Our laboratories inject measured samples into chromatographs and sealed vials, and scrap whole syringes when only the needle is spoiled.
We need a reusable 25 µL hand syringe with a needle that the user can change. It is not for use on people.

1. Quantity: 10,000 a year. This is a quality instrument: accuracy and life come before price, but price still counts.
2. A full dose is 25 µL within 1%. Users read it by eye in steps of 0.25 µL, with marks at least 0.5 mm apart.
3. Our ports take needles 0.70 to 0.73 mm outside, standing 49 to 52 mm clear of the syringe. The needle pierces rubber septa, at about 3 N, without cutting plugs from them.
4. No more than 1.25 µL stays behind after emptying.
5. A full draw of water takes no more than 5 s.
6. It holds 69 bar at any plunger position, with the user pushing by hand.
7. With no back pressure the plunger moves at 2 N or less. A set dose stays put in any position.
8. Needles are changed with the fingers, with no more than 150 N mm if anything is twisted. No part of the old needle's seal may stay in the syringe.
9. Samples are water, ethanol, acetone and hexane, at 10 to 115 °C. They must touch no adhesive or grease.
10. The plunger comes right out for cleaning.
11. Emptied, the syringe is at most 175 mm long, to fit our trays. It must not roll on a bench.
12. The maker works scientific glass and small turned parts. There is no money for moulds, and flame-working hours are scarce.

---

**What 25 µL and 69 bar ask for**

The volume is tiny, so small gaps count. The 1.25 µL allowance has to cover the needle's bore and every space at its joint. One percent of the dose is 0.25 µL, a single division.

The worst plunger load is a push at full draw against 69 bar. The rod is then at its longest outside the barrel. The worst load on the needle joint is the user's twist of 150 N mm.

**Stroke: readable marks against a rod that bends**

A hundred divisions share the stroke, and the stroke sets the bore.

| Stroke | Mark spacing | Bore | Length, empty | Result |
|---|---|---|---|---|
| 40 mm | 0.4 mm | 0.892 mm | 136 mm | marks too close |
| 60 mm | 0.6 mm | 0.728 mm | 156 mm | chosen |
| 100 mm | 1.0 mm | 0.564 mm | 196 mm | too long for the tray |

The chosen bore sweeps π/4 × 0.728² × 60 = 24.97 µL.

The rod is 0.69 mm, 0.019 mm clear of the bore all round. Pressure pushes back with 6.9 MPa × 0.416 mm² = 2.9 N, and breaking the seal loose adds about 1.4 N, so the push is 4.3 N. At full draw, 77.2 mm of rod stands between the straight bore and the button. Held straight by the bore and kept on the axis by the thumb, it buckles at 20.2 × 190,000 × 0.0111 / 77.2² = 7.1 N. If the button wanders sideways, the limit falls to about 0.9 N. That is the price of a small bore: as drawn, the user's thumb must guide the button, and a hand cannot be trusted with that. If the thumb slips, 2.9 N of pressure also beats the seal's 1.1 N of drag and shoots the plunger out, with hot sample behind it.

Before release the syringe needs a removable guide, not yet in the model, that keeps the button on the axis and stops the plunger's tip just behind the last mark. It must travel with the button, alongside the barrel: fixed to the flange and reaching to full draw, it would make the emptied syringe 216 mm long. I have still to work out how it passes the flange and the user's fingers, leaves the scale in view, comes off by hand and catches a plunger that is shot back. Its drag may add no more than 0.6 N to the 1.4 N that starts the plunger.

**Needle bore: leftover volume against filling time**

The tube is 57.6 mm long from point to tail. Drawing 25 µL of water in 5 s needs suction of 8µLQ/πr⁴.

| Needle bore | Volume inside | Suction needed | Result |
|---|---|---|---|
| 0.10 mm | 0.45 µL | 1.2 bar | more than the atmosphere gives |
| 0.14 mm | 0.89 µL | 0.31 bar | chosen |
| 0.20 mm | 1.81 µL | 0.07 bar | too much left behind |

The outside is 0.71 mm. The 12° bevel starts from a point curved in to the axis, so that its edge parts the rubber and does not punch it.

**A removable joint with almost no volume**

A standard push-on taper is the familiar choice. At a taper end 4 mm across, however, a gap of only 0.1 mm holds π/4 × 4² × 0.1 = 1.26 µL, the whole allowance. A bonded needle has no gap, but cannot be changed.

I therefore run the needle's tail right up to the zero line and seal round it. A PTFE ferrule with a 118° cone sits in a ground glass seat. A steel hub pushes it, and a nut pushes the hub. The plunger tip stops on the needle's tail. About 0.06 µL remains round the tip at the seat.

The nut runs on an M5 × 0.5 spigot. At 120 N mm and a nut factor of 0.2 it pushes with 120 / (0.2 × 5) = 120 N. Over the 4.5 mm² of confined PTFE that is 27 MPa, well above 6.9 MPa. At 150 N mm on a slippery thread (factor 0.13) the push reaches 230 N. The hub's crimped neck, 1.43 mm outside and 0.6 mm inside, then carries 230 / 1.33 = 173 MPa, below the 205 MPa or so at which soft 304 yields. The nut still stands 0.9 mm off the fitting's shoulder, so the ferrule closes first.

The ferrule's stub is pressed into a pocket in the hub. Hub and tube grip it on about 12 mm², the socket on about 7 mm², so it should leave with the needle.

**Sealing the plunger without grease**

A steel plunger lapped to the glass is the alternative. With a 2 µm gap and the 19.5 mm engaged at full draw, water at 69 bar leaks at πDh³p/12µL = 0.54 µL/s. At that rate, ten seconds of pushing would lose 22% of the dose.

A PTFE cap seals instead. Its land is 0.77 mm across and 0.5 mm long, squeezed into the 0.728 mm bore. PTFE yields at about 12 MPa, and that limits the contact pressure. At a friction of 0.08 the drag is 0.08 × 12 × π × 0.728 × 0.5 = 1.1 N, about a hundred times the plunger's weight. This friction holds the dose.

Three barbs on the rod hold the cap. Nearly all of the land lies ahead of the barbs, so they do not swell it.

**One visit to the flame**

Clear plastics that stand acetone and 115 °C are few, so the barrel is borosilicate glass. Sample pressure of 69 bar puts about 7 MPa into its thick wall, which is the usual design limit for this glass in tension. The ferrule presses harder on the ground seat: 27 MPa, or 230 / 4.5 = 51 MPa on a slippery thread. The tension this raises in the glass must be worked out before release, and the seat or the nut's push changed if it is too high.

A finger flange could be a bonded ring, but that adds a piece and a second bond. Forming it in the glass takes one flame operation at the rear. A 6 mm funnel covers the length that softens, and the straight bore ends 16.5 mm behind the tip at full draw. The front stays out of the flame, and its seat is ground. Two flats on the flange, 10 mm apart, stop the syringe rolling.

A glass thread would need more flame work, so a steel fitting is bonded on. Its window shows the start of the scale. The bond covers about 80 mm² and sees 230 / 80 = 2.9 MPa. A bevel on the barrel's nose takes spare epoxy, outside the seal.

**Pieces and how they are made**

At 10,000 a year with no moulds, bar turning suits most pieces.

| Piece | Material | Process | What it asks of the shape |
|---|---|---|---|
| Barrel | borosilicate glass 3.3 | precision-bore tube, flanged on the glass lathe, annealed, nose ground, graduated | rounded flange and root, funnel at the hot end |
| Front fitting | stainless 303 | turned, window milled | thread relief, round window corners |
| Nut | stainless 303 | turned, knurled, tapped | room beyond the thread |
| Needle | stainless 304 | hard-drawn tube, curled and ground | point inside the tube's outline |
| Needle hub | stainless 304 | turned, crimped on | a neck away from the guiding collar |
| Ferrule | PTFE | turned in one set-up | cone outward |
| Plunger rod | stainless 304 | hard wire, centreless ground, stem turned | short stem |
| Plunger tip | PTFE | drilled and turned in one set-up | short, blind bore |
| Thumb button | stainless 304 | turned, laser-welded on | through hole with a lead-in |

Glass tube, needle tube, wire, bar and epoxy are bought as stock. There are no bought mechanisms.

**Building it from the seat outwards**

1. Bond the fitting to the barrel, with a coned plug centring the socket on the seat.
2. Crimp the hub into the needle's waist, then press the ferrule over the tail and into the hub.
3. Seat the needle, pass the nut over its point and tighten.
4. Weld the button to the rod and press the tip over the barbs.
5. Feed the plunger in through the funnel. Test for leaks with the button held in a jig, behind a screen, and weigh doses of water.

**Check against the brief**

| Need | Verdict |
|---|---|
| 1. Price | Not costed. |
| 1. Life | Not shown: strokes until the plunger's seal leaks, and needle changes until the glass seat does, must be counted before release. |
| 2. 25 µL within 1% | To be tested. Nominal 24.97 µL; a bore error of 0.003 mm alone costs 0.8%. |
| 2. Marks | Met: 100 divisions, 0.6 mm apart. |
| 3. Needle size | Met: 0.71 mm outside, 50.2 mm clear of the nut. |
| 3. Piercing without plugs | To be tested. |
| 4. Leftover volume | Met: 0.95 µL. |
| 5. Filling in 5 s | Met for water: 0.31 bar of suction at 20 °C, about 0.40 bar at 10 °C. |
| 6. 69 bar | Not met: the rod has a margin of 1.7 only with the thumb on the axis, and nothing catches the plunger if the thumb slips. To be tested at both seals, and with the guide on: at full draw with the thumb off centre, then let go near the zero line, behind a screen. The tension in the glass at the needle's seat is still to be worked out. |
| 7. Plunger force, holding the dose | To be tested with the guide on; estimated at 1.1 N moving and 1.4 N to start, without the guide's own drag. |
| 8. Needle change | To be tested, also for a used ferrule coming out whole with the needle; estimated closing twist 120 N mm. |
| 9. Samples | Met: they touch glass, PTFE and stainless steel only. |
| 9. 115 °C | To be tested at the epoxy bond and both PTFE seals. |
| 10. Plunger comes out | Met as drawn: nothing stops it to the rear. The guide must come off to keep this so. |
| 11. Length, rolling | To be checked with the guide on: without it 156 mm, with flats on the flange. The guide may add 18 mm at most. |
| 12. Maker's limits | Met: no moulds, one piece flame-worked at one end. |

Three weaknesses remain. The ferrule can settle with heat, so the nut needs another nip after heating. The syringe must not be soaked whole, because solvent harms the bond. The free plunger can also be drawn past the last mark by mistake, until the guide stops it.

design.py (build123d, millimetres) builds the pieces and their assembly, and ends with product, the parts list, where each made piece names the folder of its shop programs. Its other words: bodies: what moves as one, the first standing still; joins: how the copies of a body hold; joints: a tree, each at 0 in the pose drawn; after: joints that move first; holds_by: the pair that keeps a setting, or hand, or load; stops: copies that meet at the end of a range; order: each copy with the way it comes from, and how far; show: about six seconds of the product at work; stands: false if it is held, hung or bolted down; set: formed after fitting; comes_out: pulls right out; yearly: how many are made in a year; spec: the ratings, loads, sizes and flows of such a product.

FILE: design.py
"""Gas-tight glass microlitre syringe, 25 µL, with a removable needle."""
from math import acos, cos, degrees, pi, radians, sin, sqrt, tan

from build123d import *


# Every piece is built along the syringe's axis, z, which runs from the point to the button.
# z = 0 is the zero line of the graduation, and +x is the side from which it is read.

# Barrel
CAPACITY, STROKE, DIVISIONS = 25, 60, 100  # µL, mm, of 0.25 µL each
BORE = round(2 * sqrt(CAPACITY / STROKE / pi), 3)  # 1% of the volume is 0.004 here: it needs precision-bore tube
BARREL_D, BARREL_END = 7.7, 85.5
NOSE = -0.35  # ground front face
TRAP_W, TRAP_DEPTH = 1.5, 0.25  # a bevel round the nose takes up spare epoxy
SEAT_END, SEAT_ANGLE = 0.15, 118  # the ferrule's coned seat meets the bore behind the needle's tail
SEAT_SLOPE = tan(radians(SEAT_ANGLE / 2))
FLANGE_D, FLANGE_T, FLANGE_FLATS = 13.4, 2.8, 10
FLANGE_ROUND, FLANGE_ROOT, FLAT_ROUND = 1.2, 0.6, 0.5
FLANGE_FRONT = BARREL_END - FLANGE_T
FUNNEL_D, FUNNEL_L = 1.6, 6  # leads the plunger tip in, through all the glass that the flame softens
IN_BORE = BARREL_END - FUNNEL_L
TICK_R, TICK_DEPTH = 0.08, 0.04  # a round bed for the fired enamel, no deeper than the flaws of plain tube
TICK_ARCS = {10: (-56, 42), 5: (-8, 42), 2: (-40, 28), 1: (-8, 28)}  # every nth tick: degrees about the axis
BACK_ARC = (172, 208)  # every tenth tick is repeated behind the bore

# Front fitting
SLEEVE_D, SLEEVE_FRONT, SLEEVE_END, SLEEVE_CHAMFER = 9, -1.5, 4.2, 0.4
SLEEVE_BORE = BARREL_D + 0.2  # for the epoxy; while it cures, a coned plug centres the socket on the seat
WINDOW_W, WINDOW_R, WINDOW_FRONT = 5, 0.5, -0.1
THREAD_D, PITCH, SPIGOT_END = 5, 0.5, -4.9
THREAD_CHAMFER = 0.35
RELIEF_D, RELIEF_W = 4.3, 1
SOCKET_D = 2.5
EDGE = 0.1  # broken edges

# Nut
NUT_D, NUT_L, NUT_REAR, NUT_CHAMFER = 7.7, 5, -2.4, 0.25
NUT_HOLE = 1.4  # passes over needles up to gauge 18 (ISO 9626, 1.27)
NUT_LEAD = 0.3  # countersink in the floor, which finds the point
NUT_WALL, NUT_TAPPED = 0.8, 3.45
NUT_FRONT = NUT_REAR - NUT_L
NUT_FLOOR = NUT_FRONT + NUT_WALL
KNURL_TEETH, KNURL_HELIX, KNURL_DEPTH = 32, 30, 0.15

# Needle: hypodermic tube of gauge 22s; its length counts from the hub, and its tail ends at the zero line
NEEDLE_D, NEEDLE_BORE = 0.71, 0.14  # nominally 0.718 x 0.152; from stock tube
NEEDLE_L, BEVEL = 51, 12
POINT = NUT_FLOOR - NEEDLE_L
CURL_R, CURL_ANGLE = 5, 25  # the point is curved in to the axis, so that it does not core a septum
CURL_START = POINT + (CURL_R + NEEDLE_D / 2) * sin(acos(CURL_R / (CURL_R + NEEDLE_D / 2)))
TAIL_D, TAIL_L = 0.6, 0.15  # taper that leads into the ferrule

# Hub
HUB_D, HUB_BORE, HUB_REAR = SOCKET_D - 0.03, 0.75, -1.2
NECK_D, NECK_L, NECK_FRONT = 1.5, 2, NUT_FLOOR + 0.8  # only this neck is crimped
WAIST_D = 0.6  # on the tube: the neck is closed into it, which places and locks the hub
CRIMP_D = sqrt(NECK_D**2 - HUB_BORE**2 + WAIST_D**2)
POCKET_D, POCKET_L = 1.5, 1.5  # holds the ferrule, which so comes out with the needle

# Ferrule: free in the socket, and tight in the hub
FERRULE_D, FERRULE_BORE = SOCKET_D - 0.02, 0.7
STUB_D, STUB_L = POCKET_D + 0.05, POCKET_L - 0.1  # pressed in, it closes on the tube and fills the pocket
FERRULE_SQUEEZE = 0.04  # drawn unsqueezed, this far into the seat; squeezed, it fills the socket
CONE_END = SEAT_END + FERRULE_SQUEEZE
CONE_D, CONE_L = BORE + 2 * CONE_END * SEAT_SLOPE, (FERRULE_D - BORE) / 2 / SEAT_SLOPE - CONE_END

# Plunger: a closed PTFE cap, pressed over the barbed stem of the rod
ROD_D = 0.69
TIP_D, TIP_BORE, TIP_FLOOR, TIP_REAR = 0.65, 0.4, 0.6, 3  # stretched over the barbs, it still clears the glass
LAND_D, LAND_FRONT, LAND_END = 0.77, SEAT_END, 0.65  # seals in the bore; solid, so the barbs do not swell it
BARBS, BARB_D, BARB_L, BARB_PITCH = 3, 0.5, 0.2, 0.6
STEM_NOSE = 0.35  # leads into the cap
BUTTON_D, BUTTON_T, BUTTON_FRONT = 9.4, 1.5, 97
COLLAR_D, COLLAR_L = 1.3, 0.3
BUTTON_BORE, ROD_END = 0.7, BUTTON_FRONT + BUTTON_T  # the rod goes through, and is welded flush with the top


def turned(*outline):
    """Revolves an outline of (radius, z) about the axis."""
    with BuildPart() as body:
        with BuildSketch(Plane.XZ):
            Polygon(*outline, align=None)
        revolve(axis=Axis.Z)
    return body.part


def rims(body, d):
    """The round edges of diameter d, from front to rear."""
    return body.edges().filter_by(GeomType.CIRCLE).filter_by(lambda e: abs(2 * e.radius - d) < 1e-4).sort_by(Axis.Z)


def graduation():
    """The places in z of the ticks of each length, by their first and last angle."""
    places = {}
    for n in range(DIVISIONS + 1):
        arc = next(arc for every, arc in TICK_ARCS.items() if n % every == 0)
        places.setdefault(arc, []).append(n * STROKE / DIVISIONS)
    return {**places, BACK_ARC: places[TICK_ARCS[10]]}


def make_barrel():
    with BuildPart() as barrel:
        with BuildSketch(Plane.XY.offset(FLANGE_FRONT)):
            Circle(FLANGE_D / 2)
        extrude(amount=FLANGE_T)
        fillet(rims(barrel, FLANGE_D), FLANGE_ROUND)
        add(turned((0, NOSE), (BARREL_D / 2 - TRAP_W, NOSE), (BARREL_D / 2, NOSE + TRAP_DEPTH),
                   (BARREL_D / 2, FLANGE_FRONT), (0, FLANGE_FRONT)))
        fillet(rims(barrel, BARREL_D)[-1], FLANGE_ROOT)
        Box(FLANGE_FLATS, 2 * FLANGE_D, 3 * BARREL_END, mode=Mode.INTERSECT)  # the flats keep it from rolling
        fillet(barrel.faces().filter_by(Axis.X).edges(), FLAT_ROUND)
        add(turned((0, NOSE), (BORE / 2 + (SEAT_END - NOSE) * SEAT_SLOPE, NOSE), (BORE / 2, SEAT_END),
                   (BORE / 2, IN_BORE), (FUNNEL_D / 2, BARREL_END), (0, BARREL_END)), mode=Mode.SUBTRACT)
        for (first, last), places in graduation().items():
            with BuildSketch(Plane.XZ.rotated((0, 0, first))):
                with Locations([(BARREL_D / 2 - TICK_DEPTH + TICK_R, z) for z in places]):
                    Circle(TICK_R)
            revolve(axis=Axis.Z, revolution_arc=last - first, mode=Mode.SUBTRACT)
    return barrel.part


def make_fitting():
    relief = SLEEVE_FRONT - RELIEF_W
    with BuildPart() as fitting:
        add(turned((SOCKET_D / 2, SPIGOT_END), (THREAD_D / 2, SPIGOT_END), (THREAD_D / 2, relief),
                   (RELIEF_D / 2, relief), (RELIEF_D / 2, SLEEVE_FRONT), (SLEEVE_D / 2, SLEEVE_FRONT),
                   (SLEEVE_D / 2, SLEEVE_END), (SLEEVE_BORE / 2, SLEEVE_END), (SLEEVE_BORE / 2, NOSE),
                   (SOCKET_D / 2, NOSE)))
        chamfer(rims(fitting, THREAD_D)[0], THREAD_CHAMFER)
        chamfer(rims(fitting, SLEEVE_D)[0], SLEEVE_CHAMFER)
        chamfer([rims(fitting, SLEEVE_D)[-1], rims(fitting, SOCKET_D)[0]], EDGE)
        with BuildSketch(Plane.YZ):  # window over the start of the graduation
            with Locations((0, WINDOW_FRONT)):
                RectangleRounded(WINDOW_W, 2 * SLEEVE_END, WINDOW_R, align=(Align.CENTER, Align.MIN))
        extrude(amount=SLEEVE_D, mode=Mode.SUBTRACT)
    return fitting.part


def make_knurl(hand):
    """One hand of the diamond knurl: a toothed outline, twisted along the nut."""
    with BuildSketch(Plane.XY.offset(NUT_FRONT)) as teeth:
        Polygon(*[Vector(NUT_D / 2 - KNURL_DEPTH * (n % 2), 0).rotate(Axis.Z, 180 * n / KNURL_TEETH)
                  for n in range(2 * KNURL_TEETH)], align=None)
    twist = degrees(NUT_L * tan(radians(KNURL_HELIX)) / (NUT_D / 2))
    return Solid.extrude_linear_with_rotation(teeth.sketch.face(), (0, 0, NUT_FRONT), (0, 0, NUT_L), hand * twist)


def make_nut():
    tapped, core = NUT_REAR - NUT_TAPPED, THREAD_D - PITCH
    face = NUT_D / 2 - NUT_CHAMFER
    with BuildPart() as nut:
        add(make_knurl(1))
        add(make_knurl(-1).rotate(Axis.Z, 1), mode=Mode.INTERSECT)
        add([turned((face, z), (face + 1, z), (face + 1, z + way)) for z, way in ((NUT_FRONT, 1), (NUT_REAR, -1))],
            mode=Mode.SUBTRACT)  # chamfers
        add(turned((0, NUT_REAR), (THREAD_D / 2 + EDGE, NUT_REAR), (THREAD_D / 2, NUT_REAR - EDGE),
                   (THREAD_D / 2, tapped), (core / 2, tapped), (core / 2, NUT_FLOOR),
                   (NUT_HOLE / 2 + NUT_LEAD, NUT_FLOOR), (NUT_HOLE / 2, NUT_FLOOR - NUT_LEAD),
                   (NUT_HOLE / 2, NUT_FRONT), (0, NUT_FRONT)), mode=Mode.SUBTRACT)
    return nut.part


def make_needle():
    with BuildPart() as needle:
        with BuildSketch(Plane.XY.offset(CURL_START)) as tube:
            Circle(NEEDLE_D / 2)
            Circle(NEEDLE_BORE / 2, mode=Mode.SUBTRACT)
        extrude(amount=-CURL_START)
        revolve(tube.sketch, Axis((CURL_R, 0, CURL_START), (0, -1, 0)), CURL_ANGLE)
        split(bisect_by=Plane((0, 0, POINT), z_dir=Vector(1, 0, 0).rotate(Axis.Y, BEVEL)), keep=Keep.BOTTOM)
        with BuildSketch(Plane.XY.offset(NECK_FRONT)):
            Circle(NEEDLE_D)
            Circle(WAIST_D / 2, mode=Mode.SUBTRACT)
        extrude(amount=NECK_L, mode=Mode.SUBTRACT)
        add(turned((TAIL_D / 2, 0), (NEEDLE_D / 2, 0), (NEEDLE_D / 2, -TAIL_L)), mode=Mode.SUBTRACT)
    return needle.part


def make_needle_hub(neck_d=CRIMP_D, neck_bore=WAIST_D):
    with BuildPart() as hub:
        with BuildSketch(Plane.XY.offset(NUT_FLOOR)):
            Circle(HUB_D / 2)
            Circle(HUB_BORE / 2, mode=Mode.SUBTRACT)
        extrude(amount=HUB_REAR - NUT_FLOOR)
        with BuildSketch(Plane.XY.offset(NECK_FRONT)):
            Circle(HUB_D / 2)
        extrude(amount=NECK_L, mode=Mode.SUBTRACT)
        with BuildSketch(Plane.XY.offset(NECK_FRONT)):
            Circle(neck_d / 2)
            Circle(neck_bore / 2, mode=Mode.SUBTRACT)
        extrude(amount=NECK_L)
        with BuildSketch(Plane.XY.offset(HUB_REAR)):
            Circle(POCKET_D / 2)
        extrude(amount=-POCKET_L, mode=Mode.SUBTRACT)
        chamfer(rims(hub, POCKET_D)[-1], EDGE)
    return hub.part


def make_ferrule():
    front = HUB_REAR - STUB_L
    with BuildPart() as ferrule:
        add(turned((FERRULE_BORE / 2, front), (STUB_D / 2, front), (STUB_D / 2, HUB_REAR), (FERRULE_D / 2, HUB_REAR),
                   (FERRULE_D / 2, -CONE_L), (CONE_D / 2, 0), (FERRULE_BORE / 2, 0)))
    return ferrule.part


def stem():
    """The outline of the barbs, from the nose to the rod's shoulder."""
    outline = [(STEM_NOSE / 2, TIP_FLOOR)]
    for n in range(BARBS):
        z = TIP_FLOOR + n * BARB_PITCH
        outline += [(BARB_D / 2, z + BARB_L), (TIP_BORE / 2, z + BARB_L), (TIP_BORE / 2, z + BARB_PITCH)]
    return [*outline, (BARB_D / 2, TIP_FLOOR + BARBS * BARB_PITCH + BARB_L), (BARB_D / 2, TIP_REAR)]


def make_plunger_rod():
    with BuildPart() as rod:
        add(turned((0, TIP_FLOOR), *stem(), (ROD_D / 2, TIP_REAR), (ROD_D / 2, ROD_END), (0, ROD_END)))
    return rod.part


def make_plunger_tip():
    with BuildPart() as tip:
        add(turned((0, 0), (TIP_D / 2, 0), (LAND_D / 2, LAND_FRONT), (LAND_D / 2, LAND_END),
                   (TIP_D / 2, LAND_END + EDGE), (TIP_D / 2, TIP_REAR), (0, TIP_REAR)))
        with BuildSketch(Plane.XY.offset(TIP_FLOOR)):
            Circle(TIP_BORE / 2)
        extrude(amount=TIP_REAR - TIP_FLOOR, mode=Mode.SUBTRACT)
    return tip.part


def make_button():
    with BuildPart() as button:
        with BuildSketch(Plane.XY.offset(BUTTON_FRONT)):
            Circle(BUTTON_D / 2)
        extrude(amount=BUTTON_T)
        chamfer(rims(button, BUTTON_D), EDGE)
        with BuildSketch(Plane.XY.offset(BUTTON_FRONT)):
            Circle(COLLAR_D / 2)
        extrude(amount=-COLLAR_L)
        with Locations(Plane.XY.offset(ROD_END)):
            Hole(BUTTON_BORE / 2)
        chamfer(rims(button, BUTTON_BORE)[0], EDGE)
    return button.part


HEIGHT = FLANGE_FLATS / 2  # it lies on a flat of the flange, graduation up

if __name__ == "__main__":
    lying = Location(Plane((0, 0, HEIGHT), x_dir=(0, 0, 1), z_dir=(1, 0, 0)))
    assembly = Compound(children=[
        lying * make_barrel(),  # Barrel-1
        lying * make_fitting(),  # Front fitting-1
        lying * make_nut(),  # Nut-1
        lying * make_needle(),  # Needle-1
        lying * make_needle_hub(),  # Needle hub-1
        lying * make_ferrule(),  # Ferrule-1
        lying * make_plunger_rod(),  # Plunger rod-1
        lying * make_plunger_tip(),  # Plunger tip-1
        lying * make_button(),  # Thumb button-1
    ])

FRONT, REAR = [-1, 0, 0], [1, 0, 0]
UNSCREWED = 360 * (NUT_REAR - SPIGOT_END) / PITCH
IN_SOCKET = -SPIGOT_END
UNSEATED = IN_SOCKET + 1
SEAL = ["Plunger tip-1", "Barrel-1"]
THUMB = [BUTTON_FRONT + BUTTON_T, 0, HEIGHT]
RIM = [BUTTON_FRONT + BUTTON_T / 2, 0, HEIGHT]
RATED_BAR, DOSE = 69, 0.8 * STROKE  # rated pressure; travel for 20 µL
LAND_MPA, FRICTION = 12, 0.08  # the land presses on the glass at the yield stress of PTFE
RUB = round(FRICTION * LAND_MPA * pi * BORE * (LAND_END - LAND_FRONT), 1)  # N
BREAKAWAY = round(1.25 * RUB, 1)
NIP = 360 * FERRULE_SQUEEZE / PITCH  # the last degrees of the nut, which squeeze the ferrule
ON_PLUNGER = {"grip": "Thumb button-1", "hold": "Barrel-1", "by": [SEAL], "source": "worked"}
ON_NUT = {"grip": "Nut-1", "at": [NUT_REAR - NUT_L / 2, 0, HEIGHT + NUT_D / 2], "hold": "Front fitting-1",
          "by": [["Nut-1", "Needle hub-1"], ["Ferrule-1", "Barrel-1"]], "source": "worked"}
ON_NEEDLE = {"grip": "Needle-1", "at": [NUT_FRONT - 10, 0, HEIGHT], "hold": "Front fitting-1", "source": "estimated"}

product = {
    "name": "Microlitre syringe, 25 µL, with removable needle",
    "yearly": 10000,
    "pieces": {
        "Barrel": {"folder": "barrel", "material": "borosilicate glass 3.3", "finish": "clear"},
        "Front fitting": {"folder": "fitting", "material": "stainless steel 303", "finish": "stainless steel", "threads": [
            {"male": True, "d": THREAD_D, "pitch": PITCH, "from": [0, 0, SPIGOT_END], "to": [0, 0, SLEEVE_FRONT - RELIEF_W]}]},
        "Nut": {"folder": "nut", "material": "stainless steel 303", "finish": "stainless steel", "threads": [
            {"male": False, "d": THREAD_D, "pitch": PITCH, "from": [0, 0, NUT_REAR], "to": [0, 0, NUT_REAR - NUT_TAPPED]}]},
        # needle and rod are hard drawn, to about 900 and 1200 MPa of yield
        "Needle": {"folder": "needle", "material": "stainless steel 304", "finish": "stainless steel"},
        "Needle hub": {"folder": "needle_hub", "material": "stainless steel 304", "finish": "stainless steel", "set": True},
        "Ferrule": {"folder": "ferrule", "material": "PTFE", "finish": "white plastic"},
        "Plunger rod": {"folder": "plunger_rod", "material": "stainless steel 304", "finish": "stainless steel"},
        "Plunger tip": {"folder": "plunger_tip", "material": "PTFE", "finish": "white plastic"},
        "Thumb button": {"folder": "button", "material": "stainless steel 304", "finish": "stainless steel"},
    },
    "bodies": {
        "barrel": ["Barrel-1", "Front fitting-1"],
        "nut": ["Nut-1"],
        "needle": ["Needle-1", "Needle hub-1", "Ferrule-1"],
        "plunger": ["Plunger rod-1", "Plunger tip-1", "Thumb button-1"],
    },
    "joins": [
        ["Front fitting-1", "Barrel-1", "glue"],
        ["Needle hub-1", "Needle-1", "crimp"],
        ["Ferrule-1", "Needle-1", "press"],
        ["Ferrule-1", "Needle hub-1", "press"],
        ["Plunger tip-1", "Plunger rod-1", "press"],  # over the barbs
        ["Thumb button-1", "Plunger rod-1", "weld"],  # a laser spot on the top face; the rod stays hard where it bends
    ],
    "joints": [
        # plunger and needle are also free to turn about the axis
        {"name": "plunger", "type": "slide", "on": "barrel", "moves": "plunger", "at": [0, 0, HEIGHT], "axis": REAR,
         "range": [0, BARREL_END], "comes_out": True, "holds_by": SEAL},
        {"name": "nut", "type": "screw", "on": "barrel", "moves": "nut", "at": [NUT_REAR, 0, HEIGHT], "axis": FRONT,
         "pitch": PITCH, "range": [0, UNSCREWED], "comes_out": True, "holds_by": ["Nut-1", "Needle hub-1"]},
        # off its thread, the nut is slid away over the point before the needle is pulled
        {"name": "needle", "type": "slide", "on": "barrel", "moves": "needle", "at": [0, 0, HEIGHT], "axis": FRONT,
         "range": [0, UNSEATED], "after": {"nut": UNSCREWED}, "comes_out": True, "holds_by": ["Needle hub-1", "Nut-1"]},
    ],
    "stops": [
        {"joint": "plunger", "at": 0, "between": ["Plunger tip-1", "Needle-1"]},
        {"joint": "nut", "at": 0, "between": ["Nut-1", "Needle hub-1"]},
        {"joint": "needle", "at": 0, "between": ["Ferrule-1", "Barrel-1"]},
    ],
    "order": [
        {"put": ["Barrel-1"]},
        {"put": ["Front fitting-1"], "from": FRONT, "travel": 10},
        {"group": "needle", "steps": [
            {"put": ["Needle-1"]},
            {"put": ["Needle hub-1"], "from": REAR, "travel": 10},
            {"put": ["Ferrule-1"], "from": REAR, "travel": 5}]},
        {"put": ["@needle"], "from": FRONT, "travel": 10},
        {"put": ["Nut-1"], "from": FRONT, "travel": 60},
        {"group": "plunger", "steps": [
            {"put": ["Plunger rod-1"]},
            {"put": ["Thumb button-1"], "from": REAR, "travel": 5},
            {"put": ["Plunger tip-1"], "from": FRONT, "travel": 5}]},
        {"put": ["@plunger"], "from": REAR, "travel": 90},
    ],
    "show": [
        {"move": {"plunger": STROKE}, "seconds": 2.5},
        {"move": {"plunger": DOSE}, "seconds": 1.5},
        {"move": {"plunger": 0}, "seconds": 2},
    ],
    "stands": False,
    "spec": {
        "size": [156, FLANGE_D, FLANGE_FLATS], "grams": 13, "bar": RATED_BAR, "range_c": [10, 115],
        "wetted": ["Barrel-1", "Needle-1", "Ferrule-1", "Plunger tip-1"],
        "meets": ["water", "ethanol", "acetone", "hexane"],
        "loads": [{"in": "Barrel-1", "bar": RATED_BAR}, {"joint": "plunger", "newtons": RUB + RATED_BAR / 10 * CAPACITY / STROKE}],
        "flows": [{"of": "water", "bar": RATED_BAR, "in": [POINT + 3, 0, HEIGHT], "out": [STROKE / 2, 0, HEIGHT],
                   "open": {"plunger": STROKE}, "bore": NEEDLE_BORE}],
        "acts": [
            {"act": "unscrew fitting nut", "joint": "nut", "from": 0, "to": UNSCREWED, **ON_NUT,
             "curve": [[0, 80], [NIP, 2], [UNSCREWED, 2]]},
            {"act": "pull needle out", "joint": "needle", "from": 0, "to": UNSEATED, **ON_NEEDLE,
             "by": ["ferrule, bedded into the socket by use"],
             "curve": [[0, 2], [0.2, 1], [IN_SOCKET + HUB_REAR, 1], [IN_SOCKET, 0], [UNSEATED, 0]]},
            {"act": "seat needle", "joint": "needle", "from": UNSEATED, "to": 0, **ON_NEEDLE,
             "by": ["ferrule, meeting its seat"], "curve": [[UNSEATED, 0], [FERRULE_SQUEEZE, 0], [0, 1]]},
            {"act": "tighten fitting nut", "joint": "nut", "from": UNSCREWED, "to": 0, **ON_NUT,
             "curve": [[UNSCREWED, 2], [NIP, 2], [0, 120]]},
            {"act": "syringe plunger: prime and draw", "joint": "plunger", "from": 0, "to": STROKE, "at": RIM, **ON_PLUNGER,
             "curve": [[0, BREAKAWAY], [0.5, RUB], [STROKE, RUB]]},
            {"act": "syringe plunger: set the dose", "joint": "plunger", "from": STROKE, "to": DOSE, "at": THUMB, **ON_PLUNGER,
             "curve": [[STROKE, BREAKAWAY], [STROKE - 0.5, RUB], [DOSE, RUB]]},
            {"act": "pierce septum", "mate": "vial septum", "grip": "Barrel-1", "at": [STROKE, 0, HEIGHT + BARREL_D / 2],
             "by": ["rubber septum"], "curve": [[0, 0], [2, 3], [3.5, 1.5], [20, 1]], "source": "estimated"},
            {"act": "syringe plunger: dispense", "joint": "plunger", "from": DOSE, "to": 0, "at": THUMB, **ON_PLUNGER,
             "curve": [[DOSE, BREAKAWAY], [DOSE - 0.5, RUB], [0.1, RUB], [0, BREAKAWAY]]},
            {"act": "syringe plunger: take out to clean", "joint": "plunger", "from": 0, "to": BARREL_END, "at": RIM, **ON_PLUNGER,
             "curve": [[0, BREAKAWAY], [0.5, RUB], [IN_BORE - LAND_END, RUB], [IN_BORE, 0], [BARREL_END, 0]]},
            {"act": "syringe plunger: refit", "joint": "plunger", "from": BARREL_END, "to": 0, "at": THUMB, **ON_PLUNGER,
             "curve": [[BARREL_END, 0], [IN_BORE, 0], [IN_BORE - LAND_END, BREAKAWAY], [IN_BORE - TIP_REAR, RUB], [0, RUB]]},
        ],
    },
}
